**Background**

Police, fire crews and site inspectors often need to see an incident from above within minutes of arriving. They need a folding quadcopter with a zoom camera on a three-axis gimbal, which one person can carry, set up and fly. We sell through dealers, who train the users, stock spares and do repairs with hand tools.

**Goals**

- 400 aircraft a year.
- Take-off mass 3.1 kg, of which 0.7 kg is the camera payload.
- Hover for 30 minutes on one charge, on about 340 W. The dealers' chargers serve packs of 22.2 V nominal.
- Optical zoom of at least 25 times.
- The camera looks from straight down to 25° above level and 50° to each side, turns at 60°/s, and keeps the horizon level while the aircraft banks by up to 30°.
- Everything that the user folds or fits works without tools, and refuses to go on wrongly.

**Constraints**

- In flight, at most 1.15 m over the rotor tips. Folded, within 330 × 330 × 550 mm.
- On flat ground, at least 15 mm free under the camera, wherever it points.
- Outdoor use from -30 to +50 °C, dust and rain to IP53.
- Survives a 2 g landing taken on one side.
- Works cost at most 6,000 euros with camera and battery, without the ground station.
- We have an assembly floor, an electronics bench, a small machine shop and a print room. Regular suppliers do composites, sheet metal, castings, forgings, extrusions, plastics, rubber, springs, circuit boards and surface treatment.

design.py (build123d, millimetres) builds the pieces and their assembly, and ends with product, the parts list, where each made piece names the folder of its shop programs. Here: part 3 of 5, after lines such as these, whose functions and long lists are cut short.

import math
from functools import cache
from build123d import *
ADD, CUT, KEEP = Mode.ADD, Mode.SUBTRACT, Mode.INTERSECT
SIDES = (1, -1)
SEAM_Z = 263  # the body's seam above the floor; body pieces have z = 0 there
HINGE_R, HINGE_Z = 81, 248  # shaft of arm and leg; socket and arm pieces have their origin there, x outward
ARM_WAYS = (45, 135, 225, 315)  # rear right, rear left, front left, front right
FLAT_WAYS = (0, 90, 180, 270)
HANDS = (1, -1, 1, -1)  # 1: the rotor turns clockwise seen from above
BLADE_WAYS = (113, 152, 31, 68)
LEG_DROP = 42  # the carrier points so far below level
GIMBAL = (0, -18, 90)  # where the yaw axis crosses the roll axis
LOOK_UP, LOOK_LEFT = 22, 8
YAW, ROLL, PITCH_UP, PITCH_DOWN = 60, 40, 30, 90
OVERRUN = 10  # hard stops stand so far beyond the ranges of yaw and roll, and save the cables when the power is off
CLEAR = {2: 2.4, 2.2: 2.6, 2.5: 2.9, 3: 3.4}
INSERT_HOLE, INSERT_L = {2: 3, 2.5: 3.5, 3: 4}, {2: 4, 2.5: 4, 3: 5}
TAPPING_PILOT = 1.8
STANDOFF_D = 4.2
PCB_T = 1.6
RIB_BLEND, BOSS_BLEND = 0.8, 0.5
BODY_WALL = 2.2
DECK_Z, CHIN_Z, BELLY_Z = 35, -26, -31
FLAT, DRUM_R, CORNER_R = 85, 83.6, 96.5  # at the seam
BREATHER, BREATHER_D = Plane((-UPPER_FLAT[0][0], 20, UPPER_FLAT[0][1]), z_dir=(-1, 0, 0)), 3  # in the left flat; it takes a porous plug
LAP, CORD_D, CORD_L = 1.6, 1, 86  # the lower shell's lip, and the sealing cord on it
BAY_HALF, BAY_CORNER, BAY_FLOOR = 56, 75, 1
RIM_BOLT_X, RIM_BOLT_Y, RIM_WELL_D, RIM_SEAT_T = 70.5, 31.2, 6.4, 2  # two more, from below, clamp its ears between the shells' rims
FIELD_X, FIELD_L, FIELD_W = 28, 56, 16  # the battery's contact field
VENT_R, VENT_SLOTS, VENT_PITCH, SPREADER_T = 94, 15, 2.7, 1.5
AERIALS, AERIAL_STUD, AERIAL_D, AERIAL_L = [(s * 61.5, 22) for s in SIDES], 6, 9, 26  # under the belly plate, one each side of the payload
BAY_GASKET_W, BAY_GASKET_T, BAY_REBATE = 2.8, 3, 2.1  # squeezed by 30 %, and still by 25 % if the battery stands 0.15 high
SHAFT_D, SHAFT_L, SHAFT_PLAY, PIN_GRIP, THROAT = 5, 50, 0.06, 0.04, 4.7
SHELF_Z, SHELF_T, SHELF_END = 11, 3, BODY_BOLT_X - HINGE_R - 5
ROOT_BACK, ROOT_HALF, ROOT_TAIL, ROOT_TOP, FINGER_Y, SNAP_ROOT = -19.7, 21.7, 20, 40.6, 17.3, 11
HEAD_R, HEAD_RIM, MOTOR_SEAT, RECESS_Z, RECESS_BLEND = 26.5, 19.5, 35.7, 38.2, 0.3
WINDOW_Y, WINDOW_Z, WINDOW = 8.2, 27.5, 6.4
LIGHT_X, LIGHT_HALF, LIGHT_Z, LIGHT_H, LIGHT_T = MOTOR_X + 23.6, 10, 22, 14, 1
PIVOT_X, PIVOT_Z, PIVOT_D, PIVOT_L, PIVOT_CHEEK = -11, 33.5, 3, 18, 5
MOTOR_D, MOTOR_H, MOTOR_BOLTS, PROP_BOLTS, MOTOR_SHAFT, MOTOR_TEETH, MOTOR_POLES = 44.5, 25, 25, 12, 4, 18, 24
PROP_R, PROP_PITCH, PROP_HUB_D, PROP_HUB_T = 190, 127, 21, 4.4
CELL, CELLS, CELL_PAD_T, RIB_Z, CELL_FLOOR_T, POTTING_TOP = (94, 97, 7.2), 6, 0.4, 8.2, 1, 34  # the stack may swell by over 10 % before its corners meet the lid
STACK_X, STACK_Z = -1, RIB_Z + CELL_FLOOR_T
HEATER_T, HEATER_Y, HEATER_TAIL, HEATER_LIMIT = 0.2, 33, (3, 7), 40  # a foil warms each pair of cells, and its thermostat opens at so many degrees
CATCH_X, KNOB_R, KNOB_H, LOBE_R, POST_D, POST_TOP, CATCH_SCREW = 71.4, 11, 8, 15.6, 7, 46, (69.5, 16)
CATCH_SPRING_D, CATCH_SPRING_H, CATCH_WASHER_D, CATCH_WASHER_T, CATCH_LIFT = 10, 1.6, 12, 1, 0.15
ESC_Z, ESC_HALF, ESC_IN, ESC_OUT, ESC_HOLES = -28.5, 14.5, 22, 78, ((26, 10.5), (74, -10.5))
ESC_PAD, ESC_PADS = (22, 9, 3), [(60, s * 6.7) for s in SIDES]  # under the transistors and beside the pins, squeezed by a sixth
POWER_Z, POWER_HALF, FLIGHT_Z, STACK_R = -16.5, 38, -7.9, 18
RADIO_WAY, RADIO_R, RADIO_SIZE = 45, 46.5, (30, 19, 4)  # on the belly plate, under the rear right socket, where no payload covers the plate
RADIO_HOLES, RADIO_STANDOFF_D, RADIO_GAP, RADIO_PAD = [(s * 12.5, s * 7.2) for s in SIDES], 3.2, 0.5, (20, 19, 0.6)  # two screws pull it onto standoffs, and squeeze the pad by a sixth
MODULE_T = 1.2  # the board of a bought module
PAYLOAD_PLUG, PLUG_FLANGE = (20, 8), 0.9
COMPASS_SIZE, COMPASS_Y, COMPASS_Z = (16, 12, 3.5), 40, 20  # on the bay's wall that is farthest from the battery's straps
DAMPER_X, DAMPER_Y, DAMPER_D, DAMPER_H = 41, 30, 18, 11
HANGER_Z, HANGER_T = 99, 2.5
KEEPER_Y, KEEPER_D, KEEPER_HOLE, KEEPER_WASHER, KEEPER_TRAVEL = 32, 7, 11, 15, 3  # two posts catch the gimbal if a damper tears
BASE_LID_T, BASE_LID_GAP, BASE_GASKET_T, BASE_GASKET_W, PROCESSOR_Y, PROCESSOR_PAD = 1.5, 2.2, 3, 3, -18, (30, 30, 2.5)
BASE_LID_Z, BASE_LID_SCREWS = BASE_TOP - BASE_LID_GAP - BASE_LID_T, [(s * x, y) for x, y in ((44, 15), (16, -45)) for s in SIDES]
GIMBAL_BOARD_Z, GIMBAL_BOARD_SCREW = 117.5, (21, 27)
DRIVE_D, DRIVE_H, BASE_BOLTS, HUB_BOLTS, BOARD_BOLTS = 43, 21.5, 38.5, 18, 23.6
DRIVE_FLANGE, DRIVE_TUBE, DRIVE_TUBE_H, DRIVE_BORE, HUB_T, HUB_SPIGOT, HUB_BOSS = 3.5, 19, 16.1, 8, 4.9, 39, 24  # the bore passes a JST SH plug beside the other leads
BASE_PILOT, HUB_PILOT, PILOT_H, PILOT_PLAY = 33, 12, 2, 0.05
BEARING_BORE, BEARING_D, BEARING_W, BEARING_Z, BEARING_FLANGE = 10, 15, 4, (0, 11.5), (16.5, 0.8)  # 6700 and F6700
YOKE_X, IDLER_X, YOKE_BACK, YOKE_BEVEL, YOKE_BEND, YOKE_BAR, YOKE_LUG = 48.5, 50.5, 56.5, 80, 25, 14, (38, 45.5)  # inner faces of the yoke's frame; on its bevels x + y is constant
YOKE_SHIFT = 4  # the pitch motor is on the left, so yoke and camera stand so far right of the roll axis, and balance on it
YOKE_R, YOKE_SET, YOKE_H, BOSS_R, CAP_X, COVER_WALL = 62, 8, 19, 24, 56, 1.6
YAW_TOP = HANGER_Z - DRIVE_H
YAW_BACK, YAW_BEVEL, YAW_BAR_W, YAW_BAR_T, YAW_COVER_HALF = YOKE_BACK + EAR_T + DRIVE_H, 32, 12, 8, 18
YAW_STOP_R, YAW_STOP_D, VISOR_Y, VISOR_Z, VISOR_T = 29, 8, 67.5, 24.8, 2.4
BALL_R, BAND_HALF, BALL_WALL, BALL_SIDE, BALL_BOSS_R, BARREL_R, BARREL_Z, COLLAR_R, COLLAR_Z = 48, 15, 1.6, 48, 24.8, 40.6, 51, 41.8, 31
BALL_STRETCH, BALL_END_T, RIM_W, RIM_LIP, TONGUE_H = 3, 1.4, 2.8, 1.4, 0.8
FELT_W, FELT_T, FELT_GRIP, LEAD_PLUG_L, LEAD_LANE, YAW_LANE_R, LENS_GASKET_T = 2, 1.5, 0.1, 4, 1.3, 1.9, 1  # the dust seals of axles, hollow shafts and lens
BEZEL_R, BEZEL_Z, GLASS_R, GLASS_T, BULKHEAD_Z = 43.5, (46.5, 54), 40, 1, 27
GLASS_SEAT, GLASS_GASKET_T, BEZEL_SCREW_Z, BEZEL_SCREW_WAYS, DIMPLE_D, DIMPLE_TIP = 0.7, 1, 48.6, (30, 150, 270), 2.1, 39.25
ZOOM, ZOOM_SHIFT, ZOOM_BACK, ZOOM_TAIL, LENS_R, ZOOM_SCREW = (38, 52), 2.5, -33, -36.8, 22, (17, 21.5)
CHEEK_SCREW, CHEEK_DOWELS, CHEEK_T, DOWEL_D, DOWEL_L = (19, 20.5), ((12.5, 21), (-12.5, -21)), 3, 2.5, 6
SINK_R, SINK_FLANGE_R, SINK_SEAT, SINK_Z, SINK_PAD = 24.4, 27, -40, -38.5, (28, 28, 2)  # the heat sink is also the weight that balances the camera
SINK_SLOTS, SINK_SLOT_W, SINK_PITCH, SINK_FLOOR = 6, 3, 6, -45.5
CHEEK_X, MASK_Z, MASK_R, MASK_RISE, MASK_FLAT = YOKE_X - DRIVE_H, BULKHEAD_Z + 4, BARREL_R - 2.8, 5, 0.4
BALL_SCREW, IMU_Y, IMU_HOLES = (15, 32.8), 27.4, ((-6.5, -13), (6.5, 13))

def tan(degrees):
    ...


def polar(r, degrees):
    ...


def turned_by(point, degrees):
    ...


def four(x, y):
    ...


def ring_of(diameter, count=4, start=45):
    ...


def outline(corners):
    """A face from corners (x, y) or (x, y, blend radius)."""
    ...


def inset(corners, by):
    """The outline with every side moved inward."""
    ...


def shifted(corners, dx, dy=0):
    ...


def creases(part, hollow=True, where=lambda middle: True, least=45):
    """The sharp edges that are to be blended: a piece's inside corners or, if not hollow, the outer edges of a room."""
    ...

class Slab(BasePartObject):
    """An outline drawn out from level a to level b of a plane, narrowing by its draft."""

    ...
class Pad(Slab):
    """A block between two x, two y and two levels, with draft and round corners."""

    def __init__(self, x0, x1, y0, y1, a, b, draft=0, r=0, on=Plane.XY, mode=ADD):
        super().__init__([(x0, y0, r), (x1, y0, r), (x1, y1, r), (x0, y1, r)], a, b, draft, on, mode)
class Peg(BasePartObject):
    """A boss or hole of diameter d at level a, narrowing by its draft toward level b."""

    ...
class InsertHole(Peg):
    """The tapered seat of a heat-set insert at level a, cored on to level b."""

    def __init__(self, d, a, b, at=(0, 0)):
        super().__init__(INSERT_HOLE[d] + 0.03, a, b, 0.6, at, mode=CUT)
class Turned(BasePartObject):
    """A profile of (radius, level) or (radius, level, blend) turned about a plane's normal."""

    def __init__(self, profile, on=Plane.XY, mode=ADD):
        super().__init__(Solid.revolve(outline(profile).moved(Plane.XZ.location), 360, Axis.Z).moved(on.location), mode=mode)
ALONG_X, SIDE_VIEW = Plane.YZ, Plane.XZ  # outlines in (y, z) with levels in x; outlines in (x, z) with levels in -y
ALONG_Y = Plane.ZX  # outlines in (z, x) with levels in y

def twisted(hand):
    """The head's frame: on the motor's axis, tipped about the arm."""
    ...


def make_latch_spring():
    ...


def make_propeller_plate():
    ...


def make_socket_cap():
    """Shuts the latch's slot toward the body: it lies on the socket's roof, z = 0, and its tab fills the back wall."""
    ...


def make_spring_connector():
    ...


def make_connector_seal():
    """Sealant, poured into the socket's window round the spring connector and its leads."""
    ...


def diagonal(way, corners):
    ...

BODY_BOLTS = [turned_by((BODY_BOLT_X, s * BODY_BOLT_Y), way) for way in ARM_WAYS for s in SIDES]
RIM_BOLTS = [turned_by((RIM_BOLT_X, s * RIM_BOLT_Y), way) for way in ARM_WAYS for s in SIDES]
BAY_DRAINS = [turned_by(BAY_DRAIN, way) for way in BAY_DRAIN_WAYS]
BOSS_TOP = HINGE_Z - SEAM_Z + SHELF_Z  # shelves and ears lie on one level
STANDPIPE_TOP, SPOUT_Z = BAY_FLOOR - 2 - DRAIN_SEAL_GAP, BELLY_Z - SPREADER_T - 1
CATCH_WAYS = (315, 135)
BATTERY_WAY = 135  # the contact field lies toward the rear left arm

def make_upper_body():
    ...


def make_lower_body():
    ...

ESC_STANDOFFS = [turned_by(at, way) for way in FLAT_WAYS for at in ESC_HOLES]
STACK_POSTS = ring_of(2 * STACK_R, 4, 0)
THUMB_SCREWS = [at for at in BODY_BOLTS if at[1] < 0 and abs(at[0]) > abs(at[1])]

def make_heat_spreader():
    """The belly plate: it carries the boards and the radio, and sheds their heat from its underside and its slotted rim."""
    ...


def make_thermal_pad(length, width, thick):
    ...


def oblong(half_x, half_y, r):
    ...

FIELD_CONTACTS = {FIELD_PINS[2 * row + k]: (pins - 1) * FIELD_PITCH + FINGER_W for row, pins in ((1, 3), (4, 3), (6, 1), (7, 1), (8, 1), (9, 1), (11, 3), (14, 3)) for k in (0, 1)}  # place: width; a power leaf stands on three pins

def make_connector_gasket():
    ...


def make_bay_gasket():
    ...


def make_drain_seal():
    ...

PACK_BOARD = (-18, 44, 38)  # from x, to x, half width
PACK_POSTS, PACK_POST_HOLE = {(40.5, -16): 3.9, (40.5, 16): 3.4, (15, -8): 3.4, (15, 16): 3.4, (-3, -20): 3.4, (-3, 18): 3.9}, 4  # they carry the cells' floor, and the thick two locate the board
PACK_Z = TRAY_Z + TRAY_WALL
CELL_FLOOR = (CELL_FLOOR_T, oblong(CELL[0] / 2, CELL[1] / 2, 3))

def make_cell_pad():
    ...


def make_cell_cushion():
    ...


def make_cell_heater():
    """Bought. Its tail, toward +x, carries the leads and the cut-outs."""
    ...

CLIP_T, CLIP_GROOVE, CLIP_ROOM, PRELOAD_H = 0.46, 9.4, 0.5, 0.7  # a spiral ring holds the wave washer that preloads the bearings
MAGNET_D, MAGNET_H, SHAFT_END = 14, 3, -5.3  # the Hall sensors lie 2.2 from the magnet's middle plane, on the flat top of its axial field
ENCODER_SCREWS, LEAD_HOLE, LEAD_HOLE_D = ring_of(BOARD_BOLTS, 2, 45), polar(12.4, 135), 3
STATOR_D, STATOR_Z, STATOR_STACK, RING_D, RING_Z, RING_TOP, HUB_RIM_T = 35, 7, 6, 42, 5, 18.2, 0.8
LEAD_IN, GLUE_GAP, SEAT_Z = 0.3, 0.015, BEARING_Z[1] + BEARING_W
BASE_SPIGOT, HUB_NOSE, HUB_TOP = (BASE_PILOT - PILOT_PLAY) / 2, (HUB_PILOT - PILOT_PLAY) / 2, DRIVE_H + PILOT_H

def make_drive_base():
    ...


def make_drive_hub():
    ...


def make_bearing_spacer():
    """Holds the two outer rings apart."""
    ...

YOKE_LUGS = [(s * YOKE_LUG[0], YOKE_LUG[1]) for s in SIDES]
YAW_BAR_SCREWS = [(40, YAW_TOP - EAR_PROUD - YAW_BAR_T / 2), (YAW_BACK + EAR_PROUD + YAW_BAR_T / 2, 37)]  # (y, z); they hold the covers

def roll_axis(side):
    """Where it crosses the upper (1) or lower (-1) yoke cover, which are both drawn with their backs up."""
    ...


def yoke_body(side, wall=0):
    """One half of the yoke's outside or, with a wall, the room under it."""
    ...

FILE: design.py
@cache
def cap_seats():
    with BuildPart() as seats:
        Peg(2 * BOSS_R + 0.6, -100, 100, on=ALONG_X)
        Slab([(CAP_X - 0.55, -30), (CAP_X + 0.05, 30), (-CAP_X - 0.05, 30), (0.55 - CAP_X, -30)], -30, 30, on=SIDE_VIEW, mode=CUT)
    return seats.part


ROLL_STOP = [(20, YOKE_BACK - 4.5), (37, YOKE_BACK - 4.5), (34, YOKE_R + YOKE_SET + 1.5, 2), (20, YOKE_R + YOKE_SET + 1.5)]  # from the roll axis
ROLL_STOP_T = turned_by((YAW_COVER_HALF, VISOR_Z), -ROLL - OVERRUN)[1]
YOKE_SEAT_Z, WELL_D = YOKE_BAR / 2 + 2, 5.2


@cache
def make_yoke_cover(side):
    """Parted on the plane of the pitch and roll axes. Two screws go up through the lower cover and the frame into the upper."""
    with BuildPart() as cover:
        add(yoke_body(side))
        add(yoke_body(side, COVER_WALL), mode=CUT)
        add(cap_seats(), mode=CUT)
        with BuildPart() as bosses:
            for at in YOKE_LUGS:
                Peg(6.8 if side > 0 else WELL_D + 2.8, YOKE_H + 2, YOKE_BAR / 2, 0.6, at=at)
            add(yoke_body(side, COVER_WALL / 2), mode=KEEP)
        with BuildPart() as stops:  # they meet the yaw arm's visor
            for s in SIDES:
                Slab([(roll_axis(side) + s * x, *rest) for x, *rest in ROLL_STOP], 0, ROLL_STOP_T, 1)
            add(yoke_body(side, COVER_WALL / 2), mode=CUT)
            Peg(2 * YOKE_R - 6, 0, YOKE_H, at=(0, YOKE_SET), mode=CUT)
        for at in YOKE_LUGS:
            if side > 0:
                InsertHole(2.5, YOKE_BAR / 2, YOKE_H - 1.4, at)
            else:
                Peg(WELL_D + 0.2, YOKE_H + 2, YOKE_SEAT_Z, 0.6, at=at, mode=CUT)
                Peg(CLEAR[2.5], YOKE_BAR / 2, YOKE_SEAT_Z, at=at, mode=CUT)
    return cover.part


@cache
def make_yoke_cap():
    """Its rim is z = 0, and it closes toward +z."""
    high = YOKE_R + 1.5 - CAP_X
    with BuildPart() as cap:
        Turned([(0, high), (BOSS_R - 4.5, high, 1), (BOSS_R - 3.6, high - 1), (BOSS_R - 0.2, high - 1.8, 1.5), (BOSS_R, 0), (BOSS_R - COVER_WALL - 0.1, 0), (BOSS_R - COVER_WALL - 0.2, high - 3.3, COVER_WALL / 2), (BOSS_R - 5.2, high - COVER_WALL), (0, high - COVER_WALL)])
    return cap.part


YAW_PAN_R, YAW_PAN_Z, ROLL_COVER_Y = 20.5, YAW_TOP - 13.5, (YAW_BACK - 8, YAW_BACK + 15.5)


@cache
def yaw_body(wall=0):
    """The right half of the yaw arm's outside or, with a wall, the room inside it."""
    back, top = ROLL_COVER_Y[1], YAW_TOP + 4
    side = [(12, top), (back - YAW_BEVEL - 6, top, 12), (back - 2, top - YAW_BEVEL - 4, 12), (back - 2, 0), (YAW_BACK - 6, 0), (YAW_BACK - 6, YAW_TOP - YAW_BEVEL - 6, 8),
            (YAW_BACK - YAW_BEVEL - 0.5, YAW_PAN_Z + 1, 8), (12, YAW_PAN_Z + 1)]
    with BuildPart() as body:
        Slab(inset(side, wall), 0, YAW_COVER_HALF - wall, 3, on=ALONG_X)
        if wall == COVER_WALL:
            fillet(body.faces().sort_by(Axis.X)[-1].edges(), COVER_WALL / 2)
        Turned([(0, ROLL_COVER_Y[0] - wall), (BOSS_R + 1 - wall, ROLL_COVER_Y[0] - wall), (BOSS_R + 1 - wall, back - 1.5 - wall, 5 - wall), (0, back - wall)], on=ALONG_Y)
        Turned([(0, top + 2 * wall), (BOSS_R - wall, top + 2 * wall), (BOSS_R - wall, YAW_TOP - 4), (YAW_PAN_R - 3 - wall / 2, YAW_PAN_Z + 0.8 + wall, 3), (0, YAW_PAN_Z + wall)])
        Pad(0, 40, -40, 120, -40, 100, mode=KEEP)
    return body.part


# (y, z) of the screws that join the covers' ends, each with the way to the nearest wall
YAW_SCREWS, YAW_BOSS_X, YAW_SEAT_T = {(-14.8, YAW_TOP - 7.8): 240, (YAW_BACK + 9.8, -12): 0}, 6, 3


@cache
def make_yaw_cover(side):
    """Each half is screwed to the frame's bar. The right half has the end bosses; their screws go in from the left, through wells that reach across to them."""
    r, rim, wall = 2.8 if side > 0 else WELL_D / 2 + 1.5, ROLL_COVER_Y[0] + 0.1, YAW_BACK - 4.7
    with BuildPart() as bosses:
        for at in YAW_BAR_SCREWS:
            Peg(5.8, YAW_COVER_HALF, YAW_BAR_W / 2, 0.6, at=at, on=ALONG_X)
        for at, way in YAW_SCREWS.items():
            Slab(shifted(diagonal(way, [(-r, -r, r - 0.1), (9, -r), (9, r), (-r, r, r - 0.1)]), *at), BOSS_R, side * YAW_BOSS_X, 0.7, on=ALONG_X)
            if side > 0:
                Peg(TAPPING_PILOT + 0.06, YAW_BOSS_X, BOSS_R, 0.6, at=at, on=ALONG_X, mode=CUT)
        with BuildPart(mode=KEEP):
            add(yaw_body(COVER_WALL / 2))
            add(mirror(yaw_body(COVER_WALL + 0.3), Plane.YZ, mode=Mode.PRIVATE))
    with BuildPart() as cover:
        add(yaw_body())
        Slab([(VISOR_Y, VISOR_Z), (VISOR_Y, VISOR_Z + VISOR_T), (wall, VISOR_Z + VISOR_T), (wall, 16), (rim, 16), (rim, VISOR_Z)], 0, YAW_COVER_HALF - 0.1, 0.7, on=ALONG_X)  # visor: sheds rain and stops the roll
        add(yaw_body(COVER_WALL), mode=CUT)
        add(bosses.part)
        for at in YAW_BAR_SCREWS:
            Peg(CLEAR[2.5] + 0.1, YAW_BAR_W / 2, YAW_COVER_HALF, 0.6, at=at, on=ALONG_X, mode=CUT)
        if side < 0:
            for at in YAW_SCREWS:
                Peg(WELL_D, BOSS_R, YAW_SEAT_T - YAW_BOSS_X, 0.6, at=at, on=ALONG_X, mode=CUT)
                Peg(CLEAR[2.2], -YAW_BOSS_X, 0, at=at, on=ALONG_X, mode=CUT)
            mirror(about=Plane.YZ, mode=Mode.REPLACE)
    return cover.part


# ---- Camera: x along the pitch axis, z along the line of sight
BALL_SCREWS = four(*BALL_SCREW)
AXLES = {-1: HUB_BOSS, 1: 2 * HUB_NOSE}  # the pitch drive's hub, and the idler pin
BALL_HOLES = {s: d + 2 * FELT_W for s, d in AXLES.items()}
FELT_RINGS = {s: (BALL_HOLES[s], d - FELT_GRIP) for s, d in AXLES.items()}  # outside, bore
LENS_GASKET = (2 * LENS_R + 4.4, 2 * LENS_R - 0.6)  # outside, bore
REBATE_H = TONGUE_H + 0.75 * CORD_D

BALL_VENT = Plane((0, 0, -8), z_dir=(0, -1, 0))  # takes a porous plug


@cache
def ball_boss(side, wall=0):
    """The boss that runs through the ball on the pitch axis; its ends lean a little."""
    end = BALL_SIDE - wall * BALL_END_T / BALL_WALL
    with BuildPart() as boss:
        Peg(2 * (BALL_BOSS_R - wall * RIM_W / BALL_WALL), -end - 1, end + 1, on=ALONG_X)
        Slab([(-end, 0), (end, 0), (end - 0.3, side * 30), (0.3 - end, side * 30)], -30, 30, on=SIDE_VIEW, mode=KEEP)
        if wall == BALL_WALL:
            fillet(creases(boss.part, False, lambda p: abs(p.Z) > 1), BALL_END_T / 2)
    return boss.part


@cache
def ball(side, wall=0):
    """The front (1) or rear (-1) half of the camera's outside or, with a wall, the room inside it."""
    r, barrel = BALL_R - wall, BARREL_R - wall
    end, neck = (BULKHEAD_Z, barrel) if wall else (BARREL_Z, COLLAR_R)
    on_ball = lambda radius: (radius, side * math.sqrt(r * r - radius * radius))
    rim = BALL_R - wall * RIM_W / BALL_WALL
    foot = [(rim, 0), on_ball(rim - 0.15)] if wall else [(r, 0)]  # the wall thickens toward the rim
    with BuildPart() as half:
        with BuildSketch(Plane.YZ):
            with BuildLine():
                dome = RadiusArc(foot[-1], on_ball(neck if side > 0 else 0), -side * r)
                collar = () if wall else ((COLLAR_R - 0.15, COLLAR_Z), (barrel - (COLLAR_Z - 25) * tan(1), COLLAR_Z))
                front = (*collar, (barrel - (end - 25) * tan(1), end), (0, end)) if side > 0 else ()
                Polyline(dome @ 1, *front, (0, 0), *foot)
            make_face()
        revolve(axis=Axis.Z)
        if not wall:  # a raised band runs round the middle
            with BuildSketch():
                with BuildLine():
                    crown = ThreePointArc((1 - BAND_HALF, r - 1.1), (0, r + 1), (BAND_HALF - 1, r - 1.1))
                    Polyline(crown @ 1, (BAND_HALF + 1, r - 4), (0, r - 8), (-BAND_HALF - 1, r - 4), crown @ 0)
                make_face()
            revolve(axis=Axis.X)
        Pad(-60, 60, -60, 60, 0, -side * 70, mode=CUT)
    with BuildPart() as body:
        if side > 0:
            add(half.part)
        else:
            with Locations((0, 0, -BALL_STRETCH)):
                add(half.part)
            extrude(body.faces().sort_by(Axis.Z)[-1], BALL_STRETCH)
        for s in SIDES:
            Peg(2 * BALL_BOSS_R - 8, s * (BALL_SIDE - 4), s * 60, on=ALONG_X, mode=CUT)
        add(ball_boss(side, wall))
        if not wall:
            fillet(creases(body.part, where=lambda p: abs(p.X) > BALL_SIDE - 8), BALL_WALL / 2)
    return body.part


def rim_band(outer, inner, height, draft=0):
    """A band along the rim, above and below the bosses, between two depths under the outside."""
    with BuildPart() as band:
        with BuildSketch():
            for depth, mode in ((outer, ADD), (inner, CUT)):
                with BuildSketch(mode=mode):
                    Circle(BALL_R - depth)
                    Rectangle(2 * BALL_SIDE + 4, 2 * (BALL_BOSS_R - depth))
            Rectangle(2 * (BALL_SIDE - BALL_END_T + RIM_LIP - outer + 0.02), 2 * BALL_R, mode=KEEP)
        extrude(amount=height, taper=draft)
    return band.part


def make_camera_cord():
    """Sealing cord, as it lies in the upper half of the rebate."""
    depth = RIM_LIP + CORD_D / 2 + 0.1
    r, y, tip = BALL_R - depth, BALL_BOSS_R - depth, BALL_SIDE - BALL_END_T - 0.2
    x = math.sqrt(r * r - y * y)
    with BuildPart() as cord:
        with BuildLine() as path:
            Line((tip, y), (x + 0.6, y))
            crown = ThreePointArc(turned_by((x, y), 0.75), (0, r), turned_by((-x, y), -0.75))
            Line((-x - 0.6, y), (-tip, y))
            for s, end in ((1, crown @ 0), (-1, crown @ 1)):
                Spline((s * (x + 0.6), y), end, tangents=((-s, 0), s * (crown % (s < 0))))
        with BuildSketch(Plane((tip, y), z_dir=(-1, 0, 0))):
            Circle(CORD_D / 2)
        sweep(path=path.wire())
    return cord.part


def shaft_holes():
    with BuildPart() as holes:
        for s, d in BALL_HOLES.items():
            Peg(d, s * (BALL_SIDE - 3), s * 100, on=ALONG_X)
    return holes.part


@cache
def camera_front_moulding():
    with BuildPart() as room:
        add(ball(1, BALL_WALL))
        fillet(room.faces().sort_by(Axis.Z)[-1].edges(), BALL_WALL / 2)
        for at in BALL_SCREWS:
            Peg(7, BULKHEAD_Z + 1, 0, 0.5, at=at, mode=CUT)
    with BuildPart() as shell:
        add(ball(1))
        add(room.part, mode=CUT)
        add(shaft_holes(), mode=CUT)
        add(rim_band(RIM_LIP, RIM_W + 0.4, REBATE_H), mode=CUT)
        with BuildPart(mode=CUT) as barrel:
            Peg(2 * (BARREL_R - BALL_WALL - 0.6), BARREL_Z, BULKHEAD_Z + 2, 1)
            fillet(barrel.faces().sort_by(Axis.Z)[0].edges(), BALL_WALL / 2)
            Peg(LENS_GASKET[0], BULKHEAD_Z + 1, MASK_Z - LENS_GASKET_T, 2, mode=CUT)  # gasket and mask are taped on this collar
            fillet(creases(barrel.part, False, lambda p: p.Z < BARREL_Z - 1), BOSS_BLEND)
        Peg(2 * LENS_R + 0.8, MASK_Z, BULKHEAD_Z - 1, 1, mode=CUT)
        for at in four(*ZOOM_SCREW):
            Peg(CLEAR[2.5], BULKHEAD_Z - 1, BULKHEAD_Z + 3, at=at, mode=CUT)
        for at in BALL_SCREWS:
            InsertHole(2.5, 0, BULKHEAD_Z / 2, at)
            Peg(3.6, BULKHEAD_Z + 3, BULKHEAD_Z / 2, 0.6, at=at, mode=CUT)
    return shell.part


def radial(way, z):
    """A plane on the line of sight, looking outward."""
    return Plane((0, 0, z), z_dir=(*polar(1, way), 0))


@cache
def make_camera_front():
    with BuildPart() as shell:
        add(camera_front_moulding())
        for way in BEZEL_SCREW_WAYS:  # dimples for the bezel's screws
            Turned([(0, DIMPLE_TIP), (DIMPLE_D / 2, DIMPLE_TIP + DIMPLE_D / 2 * tan(31)), (DIMPLE_D / 2, BEZEL_R), (0, BEZEL_R)], on=radial(way, BEZEL_SCREW_Z), mode=CUT)
    return shell.part


@cache
def camera_rear_moulding():
    with BuildPart() as room:
        add(ball(-1, BALL_WALL))
        Pad(-40, 40, -40, 40, SINK_SEAT, -60, mode=CUT)
        for at in BALL_SCREWS:
            Peg(8.8, -40, 0, 1, at=at, mode=CUT)
        fillet(creases(room.part, False, lambda p: p.Z < -1), BOSS_BLEND)
    with BuildPart() as shell:
        add(ball(-1))
        add(room.part, mode=CUT)
        add(shaft_holes(), mode=CUT)
        add(rim_band(RIM_LIP + 0.1, RIM_W - 0.1, TONGUE_H, 5))
        Peg(2 * SINK_R + 0.4, SINK_SEAT, -60, 1, mode=CUT)
        for at in BALL_SCREWS:
            Peg(5.9, -45, -2, 0.6, at=at, mode=CUT)
            Peg(CLEAR[2.5], -3, 0, at=at, mode=CUT)
    return shell.part


@cache
def make_camera_rear():
    with BuildPart() as shell:
        add(camera_rear_moulding())
        Peg(BREATHER_D, BALL_R - 5, BALL_R + 2, on=BALL_VENT, mode=CUT)
    return shell.part


SINK_CROWN, SINK_EDGE = -BALL_STRETCH - BALL_R, -BALL_STRETCH - math.sqrt(BALL_R**2 - SINK_R**2)


def sink_slots():
    return [(k - (SINK_SLOTS - 1) / 2) * SINK_PITCH for k in range(SINK_SLOTS)]


def make_heat_sink():
    """The back of the ball: a finned dome whose flange lies inside the shell."""
    with BuildPart() as sink:
        with BuildSketch(SIDE_VIEW):
            with BuildLine():
                dome = RadiusArc((0, SINK_CROWN), (SINK_R, SINK_EDGE), -BALL_R)
                Polyline(dome @ 1, (SINK_R, SINK_SEAT), (SINK_FLANGE_R, SINK_SEAT), (SINK_FLANGE_R, SINK_Z), (0, SINK_Z), dome @ 0)
            make_face()
        revolve(axis=Axis.Z)
        for x in sink_slots():
            Pad(x - SINK_SLOT_W / 2, x + SINK_SLOT_W / 2, -SINK_R, SINK_R, SINK_FLOOR, SINK_CROWN, mode=CUT)
    return sink.part


GLASS_Z = BARREL_Z + GLASS_SEAT
BEZEL_H, BEZEL_SEAT, BEZEL_BORE, BEZEL_EYE = BEZEL_Z[1] - BEZEL_Z[0], GLASS_Z + GLASS_T - BEZEL_Z[0], BARREL_R - 0.25, GLASS_R - 1.6
BEZEL_INSIDE = [(BEZEL_BORE + 0.4, 0), (BEZEL_BORE, 0.4), (BEZEL_BORE, BEZEL_SEAT), (BEZEL_EYE, BEZEL_SEAT), (BEZEL_EYE, BEZEL_H - 0.8), (BEZEL_EYE + 0.8, BEZEL_H)]
BEZEL_OUTSIDE = [(BEZEL_R - 0.6, 0), (BEZEL_R, 0.6), (BEZEL_R, BEZEL_H - 1), (BEZEL_R - 1, BEZEL_H)]
GLASS_GASKET = (2 * GLASS_R + 0.4, 2 * BEZEL_EYE - 1)  # outside, bore


def make_bezel():
    """Its back is z = 0. Three set screws hold it on the barrel, and it presses the window on a foam ring."""
    with BuildPart() as bezel:
        Turned(BEZEL_OUTSIDE + BEZEL_INSIDE[::-1])
        for way in BEZEL_SCREW_WAYS:
            Peg(2, BEZEL_EYE, BEZEL_R + 1, on=radial(way, BEZEL_SCREW_Z - BEZEL_Z[0]), mode=CUT)
    return bezel.part


def make_window_gasket():
    return tube(*GLASS_GASKET, 0, GLASS_GASKET_T)


def make_lens_gasket():
    """Hugs the lens, and shuts the room behind the window off from the ball."""
    return tube(*LENS_GASKET, 0, LENS_GASKET_T)


def make_felt_ring(side):
    """Sits in the ball's side, and wipes its axle."""
    return tube(*FELT_RINGS[side], 0, FELT_T)


def make_lead_plug(lanes):
    """Soft foam in a hollow shaft, as it closes round the leads."""
    with BuildPart() as plug:
        Peg(DRIVE_BORE + 0.2, 0, LEAD_PLUG_L)
        for at in lanes:
            Peg(1.8, 0, LEAD_PLUG_L, at=at, mode=CUT)
    return plug.part


def make_lens_mask():
    """A black funnel round the lens, against stray light."""
    with BuildPart() as mask:
        Turned([(LENS_R + 0.5, 0), (LENS_R + 3, 0), (MASK_R, MASK_RISE), (MASK_R, MASK_RISE + 1.3), (LENS_R + 2.8, 1.2), (LENS_R + 0.5, 1.2)])
        Pad(MASK_R - MASK_FLAT, MASK_R + 1, -10, 10, 0, MASK_RISE + 2, mode=CUT)  # room for the gate's vestige
    return mask.part


def cheek_blank(idler, bore):
    """What the laser cuts. The idler's cheek is waisted, the motor's takes the drive's four screws."""
    x, y = CHEEK_SCREW[0] + 4, CHEEK_SCREW[1] + 4
    waisted = [(x, 15, 2), (x, y, 4), (9, y, 2), (5, 12.5, 2), (-5, 12.5, 2), (-9, y, 2), (-x, y, 4), (-x, 15, 2), (-12.5, 6, 3), (-12.5, -6, 3)]
    with BuildPart() as cheek:
        with BuildSketch():
            add(outline(waisted + [(-a, -b, r) for a, b, r in waisted] if idler else oblong(x, y, 4)))
            Circle(bore / 2, mode=CUT)
            with Locations(*four(*CHEEK_SCREW), *([] if idler else ring_of(BASE_BOLTS, 4, 0))):
                Circle(CLEAR[2.5] / 2, mode=CUT)
        extrude(amount=CHEEK_T)
    return cheek.part


CHEEK_BORES, DOWEL_HOLE = (BASE_PILOT, BEARING_D + 2 * GLUE_GAP), DOWEL_D - 0.02


@cache
def make_camera_cheek(idler):
    """Carries the pitch drive's base, or the idler bearing, beside the zoom block; two dowels set it on the axis."""
    with BuildPart() as cheek:
        add(cheek_blank(idler, CHEEK_BORES[idler]))
        for at in CHEEK_DOWELS:
            Peg(DOWEL_HOLE, 0, CHEEK_T, at=at, mode=CUT)
    return cheek.part


# ---- Circuit boards, bare
STACK_HOLES = ring_of(2 * STACK_R)
FLIGHT_BOARD = (-30, 18, 30)  # from x, to x, half width
CONTACT_BOARD = (ROOT_BACK + 0.1, -10.9, ROOT_TAIL)
GIMBAL_BOARD, GIMBAL_BOARD_HOLE, IMU_BOARD = (33, 37), 11, (10, 17)
ENCODER_D, ENCODER_BORE, ENCODER_T, WIRE_HOLE, HALL_R = 30, 15, 1, 1.6, 9.8
# Where leads meet each board, in its own frame
ARM_PHASES, ARM_LIGHTS = [(-12.9, y) for y in (-12, -4, 4)], [(-12.9, y) for y in (10, 14)]
LIGHT_LEADS, LIGHT_LAMPS = [(s * 1.5, 11) for s in SIDES], [(s * (WINDOW_Y - 0.6), WINDOW_Z - LIGHT_Z) for s in SIDES]
ESC_BRIDGES, ESC_SIGNAL, ESC_LIGHT = (52, 60, 68), (43.5, -11), (43.5, 11)
ESC_PHASES, ESC_SUPPLY = [(ESC_BRIDGES[1] + 3.5 * k, 0) for k in (-1, 0, 1)], [(74.6, 2.5 * k) for k in (-1, 1)]  # pins of the two power sockets
POWER_SOCKET_W, POWER_SOCKET_H, POWER_PLUG_H = 4.6, 9, 13.5
POWER_OUTLETS = [[(a * 34, b * 34), (a * 28, b * 34)] for a, b in ((-1, -1), (1, -1), (1, 1), (-1, 1))]
POWER_LINK, POWER_PAYLOAD = (-8, 34), (-4, -34)
FLIGHT_LINK, FLIGHT_COMPASS, FLIGHT_RADIO, FLIGHT_ESCS = (-8, 26.6), (-26.6, 0), (-12, -26.6), [(-26.6, -24.5), (12, -26.6), (12, 26.6), (-24, 26.6)]
PACK_LEADS, PACK_TAPS, PACK_RECEIVER, PACK_HEATER = [(40, -24.5), (40, 24.5)], (41.5, -4.5), (41.5, 9), [(41, 32.5), (41, 35.5)]
GIMBAL_INLET, GIMBAL_VIDEO, GIMBAL_CAMERA, GIMBAL_IMU, GIMBAL_AXES = (0, 32.6), (-28.6, 2), (-10.5, 0), (15.5, -14), [(0, 11), (11, 0), (0, -11)]
ENCODER_PADS, ENCODER_PLUGS, ENCODER_LOOM, ENCODER_LEADS, IMU_PLUG = 12.8, 11.2, 22, -99, (-2.5, 13.4)
TAP_PITCH, PLUG_H = 4, 4.2


def board(x0, x1, y0, y1, holes=(), d=0, thick=PCB_T, r=2, wires=()):
    with BuildPart() as plate:
        Pad(x0, x1, y0, y1, 0, thick, r=r)
        for at in holes:
            Peg(d, 0, thick, at=at, mode=CUT)
        for at in wires:
            Peg(WIRE_HOLE, 0, thick, at=at, mode=CUT)
    return plate.part


def make_motor_controller():
    return board(ESC_IN, ESC_OUT, -ESC_HALF, ESC_HALF, ESC_HOLES, 2.7, wires=ESC_PHASES + ESC_SUPPLY)


def make_power_board():
    return board(-POWER_HALF, POWER_HALF, -POWER_HALF, POWER_HALF, STACK_HOLES, 3.2, r=4, wires=sum(POWER_OUTLETS, []))


def make_flight_board():
    return board(FLIGHT_BOARD[0], FLIGHT_BOARD[1], -FLIGHT_BOARD[2], FLIGHT_BOARD[2], STACK_HOLES, 3.2)


def make_battery_board():
    return board(PACK_BOARD[0], PACK_BOARD[1], -PACK_BOARD[2], PACK_BOARD[2], PACK_POSTS, PACK_POST_HOLE)


def make_contact_board():
    return board(CONTACT_BOARD[0], CONTACT_BOARD[1], -CONTACT_BOARD[2], CONTACT_BOARD[2], r=0.8, wires=ARM_PHASES)


def make_light_board():
    return board(-LIGHT_HALF, LIGHT_HALF, 0, LIGHT_H, thick=LIGHT_T, r=1)


def make_gimbal_board():
    with BuildPart() as plate:
        add(board(-GIMBAL_BOARD[0], GIMBAL_BOARD[0], -GIMBAL_BOARD[1], GIMBAL_BOARD[1], four(*GIMBAL_BOARD_SCREW), 2.7))
        Peg(GIMBAL_BOARD_HOLE, 0, PCB_T, mode=CUT)
    return plate.part


def make_inertial_board():
    return board(-IMU_BOARD[0], IMU_BOARD[0], -IMU_BOARD[1], IMU_BOARD[1], IMU_HOLES, 2.2, ENCODER_T)


def make_encoder_board():
    """Lies turned over on the drive's base."""
    with BuildPart() as plate:
        Peg(ENCODER_D, 0, ENCODER_T)
        Peg(ENCODER_BORE, 0, ENCODER_T, mode=CUT)
        for x, y in ENCODER_SCREWS:
            Peg(2.2, 0, ENCODER_T, at=(x, -y), mode=CUT)
        Peg(3.2, 0, ENCODER_T, at=(LEAD_HOLE[0], -LEAD_HOLE[1]), mode=CUT)  # way for the motor's leads
    return plate.part


# ---- Bought units
MOTOR_BEARING_Z = (1.6, 11)


def teeth(count, hub, tip, z0, z1, width, bore):
    """A stack of stator laminations."""
    with BuildPart() as stack:
        with BuildSketch(Plane.XY.offset(z0)):
            Circle(tip)
            Circle(tip - 1, mode=CUT)
            with PolarLocations(tip, count, 180 / count):
                Rectangle(4, 1.4, mode=CUT)
            with PolarLocations(0, count):
                Rectangle(tip - 0.5, width, align=(Align.MIN, Align.CENTER))
            Circle(hub)
            Circle(bore / 2, mode=CUT)
        extrude(amount=z1 - z0)
    return stack.part


def coils(count, hub, tip, z0, z1, width, over):
    """The windings round those teeth, joined by their crossings."""
    with BuildPart() as windings:
        with PolarLocations(0, count):
            Pad(-width / 2 - 0.9, width / 2 + 0.9, z0 - over, z1 + over, hub + 0.4, tip - 1.4, r=1.2, on=ALONG_X)
            Pad(-width / 2, width / 2, z0, z1, hub, tip, on=ALONG_X, mode=CUT)
        Turned([(hub + 0.1, z0 - over + 0.3), (hub + 1.3, z0 - over + 0.3), (hub + 1.3, z0 - 0.3), (hub + 0.1, z0 - 0.3)])
    return windings.part


def make_motor_base():
    with BuildPart() as base:
        Turned([(4.5, 0), (16, 0), (17, 1), (17, 4), (7, 4), (7, 7.5), (6, 7.5), (6, 15), (4.5, 15)])
        with PolarLocations(12.5, 4):
            Peg(7, 0, 4, mode=CUT)
        for at in ring_of(MOTOR_BOLTS):
            Peg(3, 0, 4, at=at, mode=CUT)
    return base.part


def make_motor_stator():
    return teeth(MOTOR_TEETH, 11.5, 20, 7.5, 13.5, 1.9, 12)


def make_motor_windings():
    return coils(MOTOR_TEETH, 11.5, 20, 7.5, 13.5, 1.9, 2.2)


def make_motor_bearing():
    with BuildPart() as bearing:  # 684, shielded
        Turned([(2.02, 0), (2.8, 0), (2.8, 0.2), (3.9, 0.2), (3.9, 0), (4.5, 0), (4.5, 4), (3.9, 4), (3.9, 3.8), (2.8, 3.8), (2.8, 4), (2.02, 4)])
    return bearing.part


def make_motor_bell():
    r, shaft = MOTOR_D / 2, MOTOR_SHAFT / 2
    with BuildPart() as bell:
        Turned([(0, 0.8), (2.8, 0.8), (2.8, 1.55), (shaft, 1.55), (shaft, 15.05), (2.8, 15.05), (2.8, 17.4), (9, 18.8), (r - 0.8, 16.2), (r - 0.8, 6.5), (r, 6.5), (r, 17), (9.5, 21),
                (9, MOTOR_H), (shaft, MOTOR_H), (shaft, MOTOR_H + PROP_HUB_T - 0.6), (0, MOTOR_H + PROP_HUB_T - 0.6)])
        with PolarLocations(0, 6):  # windows between the spokes
            Slab([(11, -3, 1.5), (19.6, -7, 2.5), (19.6, 7, 2.5), (11, 3, 1.5)], 15.5, 22, mode=CUT)
        for at in ring_of(PROP_BOLTS, 2, 0):
            Peg(3, MOTOR_H, MOTOR_H - 5, at=at, mode=CUT)
    return bell.part


def magnets(count, inner, outer, z0, z1):
    with BuildPart() as ring:
        Turned([(inner, z0), (outer, z0), (outer, z1), (inner, z1)])
        with PolarLocations(inner, count):
            Pad(-1, outer - inner - 0.25, -0.35, 0.35, z0, z1, mode=CUT)
    return ring.part


def make_motor_magnets():
    return magnets(MOTOR_POLES, 20.25, MOTOR_D / 2 - 0.8, 7, 14)


def make_drive_stator():
    return teeth(12, 11.2, STATOR_D / 2, STATOR_Z, STATOR_Z + STATOR_STACK, 2.6, DRIVE_TUBE)


def make_drive_windings():
    return coils(12, 11.2, STATOR_D / 2, STATOR_Z, STATOR_Z + STATOR_STACK, 2.6, 1.8)


def make_drive_rotor():
    with BuildPart() as rotor:
        Turned([(HUB_SPIGOT / 2, RING_Z), (RING_D / 2, RING_Z), (RING_D / 2, RING_TOP), (HUB_SPIGOT / 2, RING_TOP)])
        add(magnets(14, STATOR_D / 2 + 0.3, HUB_SPIGOT / 2, STATOR_Z - 0.5, STATOR_Z + STATOR_STACK + 0.5))
    return rotor.part


def make_bearing_inner():
    r, w = BEARING_BORE / 2, BEARING_W
    with BuildPart() as ring:
        Turned([(r + 0.15, 0), (r + 0.7, 0), (r + 0.7, w), (r + 0.15, w), (r, w - 0.15), (r, 0.15)])
    return ring.part


def make_bearing_outer(flanged=False):
    r, w, shield = BEARING_D / 2, BEARING_W, BEARING_BORE / 2 + 0.75
    with BuildPart() as ring:
        Turned([(shield, 0.2), (r - 0.65, 0.2), (r - 0.65, 0), (r - 0.15, 0), (r, 0.15), (r, w - 0.15), (r - 0.15, w), (r - 0.65, w), (r - 0.65, w - 0.2), (shield, w - 0.2)])
        if flanged:
            add(tube(BEARING_FLANGE[0], BEARING_D - 1, w - BEARING_FLANGE[1], w))
    return ring.part


def make_circlip():
    with BuildPart() as ring:
        add(tube(CLIP_GROOVE + 1.8, CLIP_GROOVE, 0, CLIP_T))
        Pad(-0.4, 0.4, -CLIP_GROOVE, 0, 0, CLIP_T, mode=CUT)
    return ring.part


def tube(d, bore, a, b):
    with BuildPart() as ring:
        Peg(d, a, b)
        if bore:
            Peg(bore, a, b, mode=CUT)
    return ring.part


def make_encoder_magnet():
    with BuildPart() as magnet:
        add(tube(MAGNET_D, BEARING_BORE, 0, MAGNET_H))
        fillet(magnet.edges().filter_by(GeomType.CIRCLE), 0.2)
    return magnet.part


def make_screw(d, length, head, high, pan=False):
    """Button head with a hexagon socket, or pan head with a cross; the shank points to -z."""
    rim = 0.45 * high if pan else 0.15 * high
    with BuildPart() as screw:
        Turned([(0, -length), (0.38 * d, -length), (d / 2, -length + 0.12 * d), (d / 2, 0), (head / 2, 0), (head / 2, rim), (0.42 * head, 0.8 * high, 0.5 * high), (0.22 * head, high), (0, high)])
        with BuildSketch(Plane.XY.offset(high)):
            if pan:
                Rectangle(d, 0.25 * d)
                Rectangle(0.25 * d, d)
            else:
                RegularPolygon(d / 3, 6, major_radius=False)
        extrude(amount=-0.6 * high, mode=CUT)
    return screw.part


def make_dowel(d, length):
    with BuildPart() as pin:
        Turned([(0, 0), (0.4 * d, 0), (d / 2, 0.1 * d), (d / 2, length - 0.1 * d), (0.4 * d, length), (0, length)])
    return pin.part


def make_set_screw(d, length):
    """Its top is z = 0."""
    with BuildPart() as screw:
        Turned([(0, -length), (0.38 * d, -length), (d / 2, -length + 0.12 * d), (d / 2, 0), (0, 0)])
        with BuildSketch():
            RegularPolygon(0.22 * d, 6, major_radius=False)
        extrude(amount=-0.6 * d, mode=CUT)
    return screw.part


def make_nut(d, flats, high):
    with BuildPart() as nut:
        with BuildSketch():
            RegularPolygon(flats / 2, 6, major_radius=False)
            Circle(d / 2, mode=CUT)
        extrude(amount=high)
    return nut.part


THUMB_L, THUMB_THREAD, MOUNT_H, MOUNT_THREAD = 35, 8, FLIGHT_Z - POWER_Z - PCB_T, 3


def make_thumb_screw():
    """Captive: its thread is run through an insert in the payload's base, and its thin shank then slides there."""
    with BuildPart() as screw:
        Turned([(0, -THUMB_L), (1.5, -THUMB_L), (1.5, THUMB_THREAD - THUMB_L), (1.1, THUMB_THREAD + 0.4 - THUMB_L), (1.1, 0), (3.4, 0), (3.4, 4.5), (6, 5), (6, 7.5), (0, 7.5)])
        with PolarLocations(6.2, 18):
            Peg(1.1, 4, 8, mode=CUT)
    return screw.part


def make_board_mount():
    """A soft bellows between a stud and a tapped end, each with a hexagon for the spanner. On four of them the flight board's 21 g swing at 35 Hz, about half the rotors' speed in hover."""
    with BuildPart() as mount:
        with BuildSketch():
            RegularPolygon(2.75, 6, major_radius=False)
        extrude(amount=MOUNT_H)
        Turned([(0, 1), (2.5, 1), (4.4, 2.8, 1.6), (2.5, 4.6), (0, 4.6)])
        Peg(3, 0, -6)
        Peg(3, MOUNT_H, MOUNT_H - MOUNT_THREAD, mode=CUT)
    return mount.part


def make_damper():
    r = DAMPER_D / 2
    with BuildPart() as damper:
        Turned([(1.5, 0), (r - 1, 0), (r, 2, 2), (r, DAMPER_H - 2, 2), (r - 1, DAMPER_H), (1.5, DAMPER_H), (1.5, DAMPER_H - 5), (0, DAMPER_H - 5), (0, 5), (1.5, 5)])
    return damper.part


def cell_tabs():
    with BuildPart() as tabs:
        for s in SIDES:
            Pad(CELL[0] / 2, CELL[0] / 2 + 3, s * 12, s * 26, CELL[2] / 2 - 0.3, CELL[2] / 2 + 0.3)
    return tabs.part


def make_cell():
    """A pouch with two tabs toward +x."""
    with BuildPart() as cell:
        Slab(CELL_FLOOR[1], 0, CELL[2])
        add(cell_tabs())
    return cell.part


def make_contact_field():
    """The battery's connector, on the power board: four wide leaves for each pole, and eight fingers for signals between them."""
    body = BAY_FLOOR + 0.6 - POWER_Z - PCB_T
    with BuildPart() as field:
        Pad(-FIELD_W / 2, FIELD_W / 2, -FIELD_L / 2, FIELD_L / 2, 0, body, r=0.8)
        for at, width in FIELD_CONTACTS.items():
            with Locations(at):
                Slab([(-2.8, body), (2.8, body), (0.8, PACK_Z - POWER_Z - PCB_T), (-0.8, PACK_Z - POWER_Z - PCB_T)], -width / 2, width / 2, on=SIDE_VIEW)
        ear = PACK_Z - 0.3 - POWER_Z - PCB_T
        for s in SIDES:  # ears: they enter the battery's window and line up its lands
            Slab([(s * (FIELD_L / 2 - 1.8), body), (s * FIELD_L / 2, body), (s * FIELD_L / 2, ear - 1), (s * (FIELD_L / 2 - 0.8), ear), (s * (FIELD_L / 2 - 1.8), ear)], -6, 6, on=ALONG_X)
    return field.part


def make_payload_connector():
    """Its flange lies on the plate's mating face, z = 0, so that the contacts press it home."""
    w, d = PAYLOAD_PLUG[0] / 2, PAYLOAD_PLUG[1] / 2
    with BuildPart() as connector:
        Pad(-w - 2, w + 2, -d - 2, d + 2, 0, PLUG_FLANGE, r=1)
        Pad(-w, w, -d, d, -6.5, 0, r=1)
        with GridLocations(3, 3, 6, 2):
            Peg(1.6, PLUG_FLANGE, BASE_LID_GAP / 2)
    return connector.part


def power_housing(pins, a, b, less=0):
    """A power connector's housing round its pins, with two corners cut off as its key."""
    (x0, y0), (x1, y1) = pins[0], pins[-1]
    half, end = POWER_SOCKET_W / 2 - less, math.hypot(x1 - x0, y1 - y0) / 2 + 2.6 - less
    plan = [(-end, -half), (end - 1.2, -half), (end, 1.2 - half), (end, half - 1.2), (end - 1.2, half), (-end, half)]
    return Slab(shifted(diagonal(math.degrees(math.atan2(y1 - y0, x1 - x0)), plan), (x0 + x1) / 2, (y0 + y1) / 2), a, b, mode=Mode.PRIVATE)


def make_power_socket(pins):
    """Stands on a motor controller's top face, z = 0."""
    with BuildPart() as socket:
        add(power_housing(pins, 0, POWER_SOCKET_H))
        add(power_housing(pins, 3, POWER_SOCKET_H, 0.6), mode=CUT)
        for at in pins:
            Peg(WIRE_HOLE - 0.1, 0, -PCB_T - 1, at=at)
    return socket.part


def make_power_plug(pins):
    with BuildPart() as plug:
        add(power_housing(pins, POWER_SOCKET_H, POWER_PLUG_H))
        add(power_housing(pins, 3.5, POWER_SOCKET_H, 0.58))  # a little tight in its socket
    return plug.part


def make_module(length, width, high, holes=()):
    """A shielded module: board, can, and a socket at one end."""
    with BuildPart() as module:
        Pad(-length / 2, length / 2, -width / 2, width / 2, 0, MODULE_T, r=1)
        Pad(-length / 2 + 1, length / 2 - 5.5, -width / 2 + 1, width / 2 - 1, MODULE_T, high, r=1)
        Pad(length / 2 - 4.5, length / 2 - 0.5, -5, 5, MODULE_T, high - 0.5)
        for x, y in holes:
            Pad(x - 2.5, x + 2.5, y - 2.5, y + 2.5, MODULE_T, high, mode=CUT)
            Peg(CLEAR[2], 0, MODULE_T, at=(x, y), mode=CUT)
    return module.part


def make_antenna():
    """A stub that stands on z = 0, with its stud through the plate toward -z."""
    r = AERIAL_D / 2
    with BuildPart() as antenna:
        Turned([(0, -6), (AERIAL_STUD / 2, -6), (AERIAL_STUD / 2, 0), (r + 0.5, 0), (r + 0.5, 4), (r, 5), (r - 0.7, AERIAL_L, 3), (0, AERIAL_L)])
    return antenna.part


def make_zoom_block():
    x, y, seat = ZOOM[0] / 2, ZOOM[1] / 2, CHEEK_X - CHEEK_T
    with BuildPart() as block:
        Pad(ZOOM_SHIFT - x, ZOOM_SHIFT + x, -y, y, ZOOM_BACK, BULKHEAD_Z - 5, r=3)
        Pad(-15, 15, -15, 15, ZOOM_TAIL, ZOOM_BACK, r=2)  # the sensor's heat plate
        Pad(-ZOOM_SHIFT - x, ZOOM_SHIFT + x, -y, y, BULKHEAD_Z - 5, BULKHEAD_Z, r=4)
        Turned([(0, BULKHEAD_Z), (LENS_R, BULKHEAD_Z), (LENS_R, BULKHEAD_Z + 8), (LENS_R - 1.5, BULKHEAD_Z + 8), (LENS_R - 1.5, BULKHEAD_Z + 4), (0, BULKHEAD_Z + 4)])
        for at in four(*ZOOM_SCREW):
            Peg(2.5, BULKHEAD_Z, BULKHEAD_Z - 5, at=at, mode=CUT)
        for s in SIDES:
            for d, at in (*((2.5, at) for at in four(*CHEEK_SCREW)), *((DOWEL_D + 0.02, (a, -s * b)) for a, b in CHEEK_DOWELS)):
                Peg(d + 3.2, s * (x - 4), s * seat, at=at, on=ALONG_X)
                Peg(d, s * seat, s * (seat - 6), at=at, on=ALONG_X, mode=CUT)
        for a, b in IMU_HOLES:
            Peg(4.5, y - 1, IMU_Y, at=(-b, a), on=ALONG_Y)
            Peg(2, IMU_Y, IMU_Y - 4, at=(-b, a), on=ALONG_Y, mode=CUT)
    return block.part


def make_zoom_lens():
    r = LENS_R - 1.5
    with BuildPart() as lens:
        with BuildSketch(SIDE_VIEW):
            with BuildLine():
                face = RadiusArc((0, 3.8), (r, 1.2), 82)
                Polyline(face @ 1, (r, 0), (0, 0), face @ 0)
            make_face()
        revolve(axis=Axis.Z)
    return lens.part


# ---- Where things stand
OVER = Rot(180, 0, 0)
BODY = Pos(0, 0, SEAM_Z)
PACK = BODY * Rot(0, 0, BATTERY_WAY)
CORNERS = [Rot(0, 0, way) * Pos(HINGE_R, 0, HINGE_Z) for way in ARM_WAYS]
HEADS = [c * twisted(hand) for c, hand in zip(CORNERS, HANDS)]
MOTORS = [h * Pos(0, 0, MOTOR_SEAT) * OVER for h in HEADS]
PROPS = [h * Pos(0, 0, MOTOR_SEAT - MOTOR_H) * Rot(0, 0, blade - way) for h, blade, way in zip(HEADS, BLADE_WAYS, ARM_WAYS)]
BELLS = [p * Pos(0, 0, MOTOR_H) * OVER for p in PROPS]
LEGS = [c * Rot(0, LEG_DROP, 0) for c in CORNERS]
CATCHES = [BODY * Rot(0, 0, way) * Pos(CATCH_X, 0, DECK_Z) for way in CATCH_WAYS]
ESCS = [BODY * Rot(0, 0, way) * Pos(0, 0, ESC_Z) for way in FLAT_WAYS]
BELLY = BODY * Pos(0, 0, BELLY_Z - SPREADER_T)
MOUNT = Pos(*GIMBAL)
SWIVEL = MOUNT * Rot(0, 0, -LOOK_LEFT)
YOKE = SWIVEL * Pos(YOKE_SHIFT, 0, 0)
CAMERA = YOKE * Rot(90 - LOOK_UP, 0, 0)
CHEEKS = [CAMERA * Rot(0, -90 * s, 0) * Pos(0, 0, CHEEK_X) * Rot(0, 0, 90) for s in SIDES]  # the pitch motor's, the idler's
IDLER = YOKE * Rot(0, 90, 0) * Pos(0, 0, CHEEK_X)
# yaw, roll and pitch
HUBS = [SWIVEL * Pos(0, 0, HANGER_Z) * OVER, SWIVEL * Pos(0, YAW_BACK, 0) * Rot(90, 0, 0), YOKE * Rot(0, -90, 0) * Pos(0, 0, CHEEK_X)]
DRIVES = [MOUNT * Pos(0, 0, HANGER_Z) * OVER, HUBS[1] * Rot(0, 0, 45), CHEEKS[0]]
RADIO = BODY * Rot(0, 0, RADIO_WAY) * Pos(RADIO_R, 0, BELLY_Z + RADIO_GAP) * Rot(0, 0, 180)
COMPASS = PACK * Pos(-BAY_HALF - 2 + (DECK_Z - 1 - COMPASS_Z) * tan(1), COMPASS_Y, COMPASS_Z) * Rot(0, -91, 0) * Rot(0, 0, 180)

PROCESSOR = MOUNT * Pos(0, PROCESSOR_Y, BASE_LID_Z) * Rot(0, 0, 180) * OVER
IMU = CAMERA * Pos(0, IMU_Y, 0) * Rot(-90, 0, 0)
STACK = PACK * Pos(STACK_X, 0, 0)
PAIRS = CELLS // 2  # each is a pad, a cell, a heater and a cell
*PAD_LEVELS, STACK_TOP = (STACK_Z + k * (CELL_PAD_T + 2 * CELL[2] + HEATER_T) for k in range(PAIRS + 1))
HEATER_LEVELS = [z + CELL_PAD_T + CELL[2] for z in PAD_LEVELS]
CELL_LEVELS = [z + up for z in HEATER_LEVELS for up in (-CELL[2], HEATER_T)]
AXLE_ENDS = [YOKE * Rot(0, 90 * s, 0) for s in (-1, 1)]  # left and right, looking outward

if __name__ == "__main__":
    m3x4, m3x6, m3x10 = (make_screw(3, length, 5.7, 1.65) for length in (4, 6, 10))
    m25x5, m25x6, m25x8, m25x16, m25x20 = (make_screw(2.5, length, 4.7, 1.4) for length in (5, 6, 8, 16, 20))
    m2x3, m2x4, m2x6 = (make_screw(2, length, 4, 1.6, pan=True) for length in (3, 4, 6))
    tapping, long_tapping = (make_screw(2.2, length, 4.2, 1.8, pan=True) for length in (6.5, 9.5))
    insert = {d: tube(INSERT_HOLE[d], d, 0, -length) for d, length in INSERT_L.items()}
    short_standoff, tall_standoff = (tube(STANDOFF_D, d, 0, z - BELLY_Z + SPREADER_T) for d, z in ((2.5, ESC_Z), (3, POWER_Z)))
    radio_standoff = tube(RADIO_STANDOFF_D, 2, 0, SPREADER_T + RADIO_GAP)
    shaft, latch_pin, dowel = make_dowel(SHAFT_D, SHAFT_L), make_dowel(PIVOT_D, PIVOT_L), make_dowel(DOWEL_D, DOWEL_L)
    spring, connector, connector_seal, socket_cap, propeller_plate = make_latch_spring(), make_spring_connector(), make_connector_seal(), make_socket_cap(), make_propeller_plate()
    motor_base, motor_stator, motor_windings, motor_bearing = make_motor_base(), make_motor_stator(), make_motor_windings(), make_motor_bearing()
    motor_bell, motor_magnets = make_motor_bell(), make_motor_magnets()
    drive_base, drive_hub, drive_stator, drive_windings, drive_rotor = make_drive_base(), make_drive_hub(), make_drive_stator(), make_drive_windings(), make_drive_rotor()
    inner_ring, outer_ring, circlip, encoder_magnet = make_bearing_inner(), make_bearing_outer(), make_circlip(), make_encoder_magnet()
    bearing_spacer, preload_washer = make_bearing_spacer(), tube(BEARING_BORE + 2.6, BEARING_BORE + 0.1, 0, PRELOAD_H)
    esc, pad, board_mount, drain_seal = make_motor_controller(), make_thermal_pad(*ESC_PAD), make_board_mount(), make_drain_seal()
    cell, cell_pad, cushion, heater = make_cell(), make_cell_pad(), make_cell_cushion(), make_cell_heater()
    yaw_plug, axle_plug = make_lead_plug(ring_of(2 * YAW_LANE_R, 5, 90)), make_lead_plug([(s * LEAD_LANE, -LEAD_LANE) for s in SIDES])
    phase_socket, phase_plug, supply_socket, supply_plug = (make(tuple(pins)) for pins in (ESC_PHASES, ESC_SUPPLY) for make in (make_power_socket, make_power_plug))
    contact_board, light_board, encoder_board = make_contact_board(), make_light_board(), make_encoder_board()
    antenna, antenna_nut, payload_connector = make_antenna(), make_nut(AERIAL_STUD, 10, 3), make_payload_connector()
    damper, thumb_screw, keeper_washer, bezel_screw = make_damper(), make_thumb_screw(), tube(KEEPER_WASHER, 3.2, 0, 1), make_set_screw(2, 3)
    wave_washer, washer = tube(CATCH_SPRING_D, POST_D + 0.3, 0, CATCH_SPRING_H), tube(CATCH_WASHER_D, 3.2, 0, CATCH_WASHER_T)
    cord, camera_cord, lead_bush = tube(CORD_D, 0, -CORD_L / 2, CORD_L / 2), make_camera_cord(), tube(LEAD_HOLE_D - 2 * GLUE_GAP, 1, 0, DRIVE_FLANGE)
    vent_plug = tube(BREATHER_D - 0.1, 0, 0, -2)
    handed = lambda places, hand: [p for p, h in zip(places, HANDS) if h == hand]

    assembly = Compound(children=[
        BODY * make_lower_body(),  # Lower body-1
        BODY * make_upper_body(),  # Upper body-1
        *[BODY * Rot(0, 0, way) * Pos(FLAT - BODY_WALL + 0.35, 0, LAP + CORD_D / 2) * Rot(90, 0, 0) * cord for way in FLAT_WAYS],  # Seam seal
        BELLY * make_heat_spreader(),  # Heat spreader-1
        *[BODY * Pos(*at, BOSS_TOP) * insert[3] for at in BODY_BOLTS],  # Body insert
        *[BODY * Pos(*at, BOSS_TOP + SHELF_T) * OVER * insert[3] for at in RIM_BOLTS],  # Rim insert
        *[BODY * Pos(*at, BOSS_TOP - RIM_SEAT_T) * OVER * m3x10 for at in RIM_BOLTS],  # Rim screw
        *[BODY * Pos(*at, STANDPIPE_TOP) * drain_seal for at in BAY_DRAINS],  # Drain seal
        *[BODY * Pos(*at, BELLY_Z) * OVER * insert[3] for at in BODY_BOLTS],  # Belly insert
        *[BODY * Pos(*at, BAY_FLOOR) * m3x10 for at in BODY_BOLTS],  # Body screw
        *[BELLY * Pos(*at) * OVER * m3x6 for at in BODY_BOLTS if at not in THUMB_SCREWS],  # Belly screw
        *[BELLY * Pos(*at) * short_standoff for at in ESC_STANDOFFS],  # Controller standoff
        *[BELLY * Pos(*at) * tall_standoff for at in STACK_POSTS],  # Stack standoff
        *[e * Pos(*at, BELLY_Z - ESC_Z) * pad for e in ESCS for at in ESC_PADS],  # Thermal pad
        *[e * esc for e in ESCS],  # Motor controller
        *[e * Pos(0, 0, PCB_T) * phase_socket for e in ESCS],  # Phase socket
        *[e * Pos(0, 0, PCB_T) * phase_plug for e in ESCS],  # Phase plug
        *[e * Pos(0, 0, PCB_T) * supply_socket for e in ESCS],  # Supply socket
        *[e * Pos(0, 0, PCB_T) * supply_plug for e in ESCS],  # Supply plug
        *[BODY * Pos(*at, ESC_Z + PCB_T) * m25x5 for at in ESC_STANDOFFS],  # Controller screw
        PACK * Pos(0, 0, POWER_Z) * make_power_board(),  # Power board-1
        PACK * Pos(FIELD_X, 0, POWER_Z + PCB_T) * make_contact_field(),  # Battery connector-1
        PACK * Pos(FIELD_X, 0, BAY_FLOOR) * make_connector_gasket(),  # Connector gasket-1
        PACK * Pos(0, 0, DECK_Z - BAY_REBATE) * make_bay_gasket(),  # Bay gasket-1
        *[BODY * Pos(*at, POWER_Z + PCB_T) * board_mount for at in STACK_POSTS],  # Board mount
        PACK * Pos(0, 0, FLIGHT_Z) * make_flight_board(),  # Flight board-1
        *[BODY * Pos(*at, FLIGHT_Z + PCB_T) * m3x4 for at in STACK_POSTS],  # Flight board screw
        RADIO * make_module(*RADIO_SIZE, RADIO_HOLES),  # Radio module-1
        RADIO * Pos(0, 0, -RADIO_GAP) * make_thermal_pad(*RADIO_PAD),  # Radio pad-1
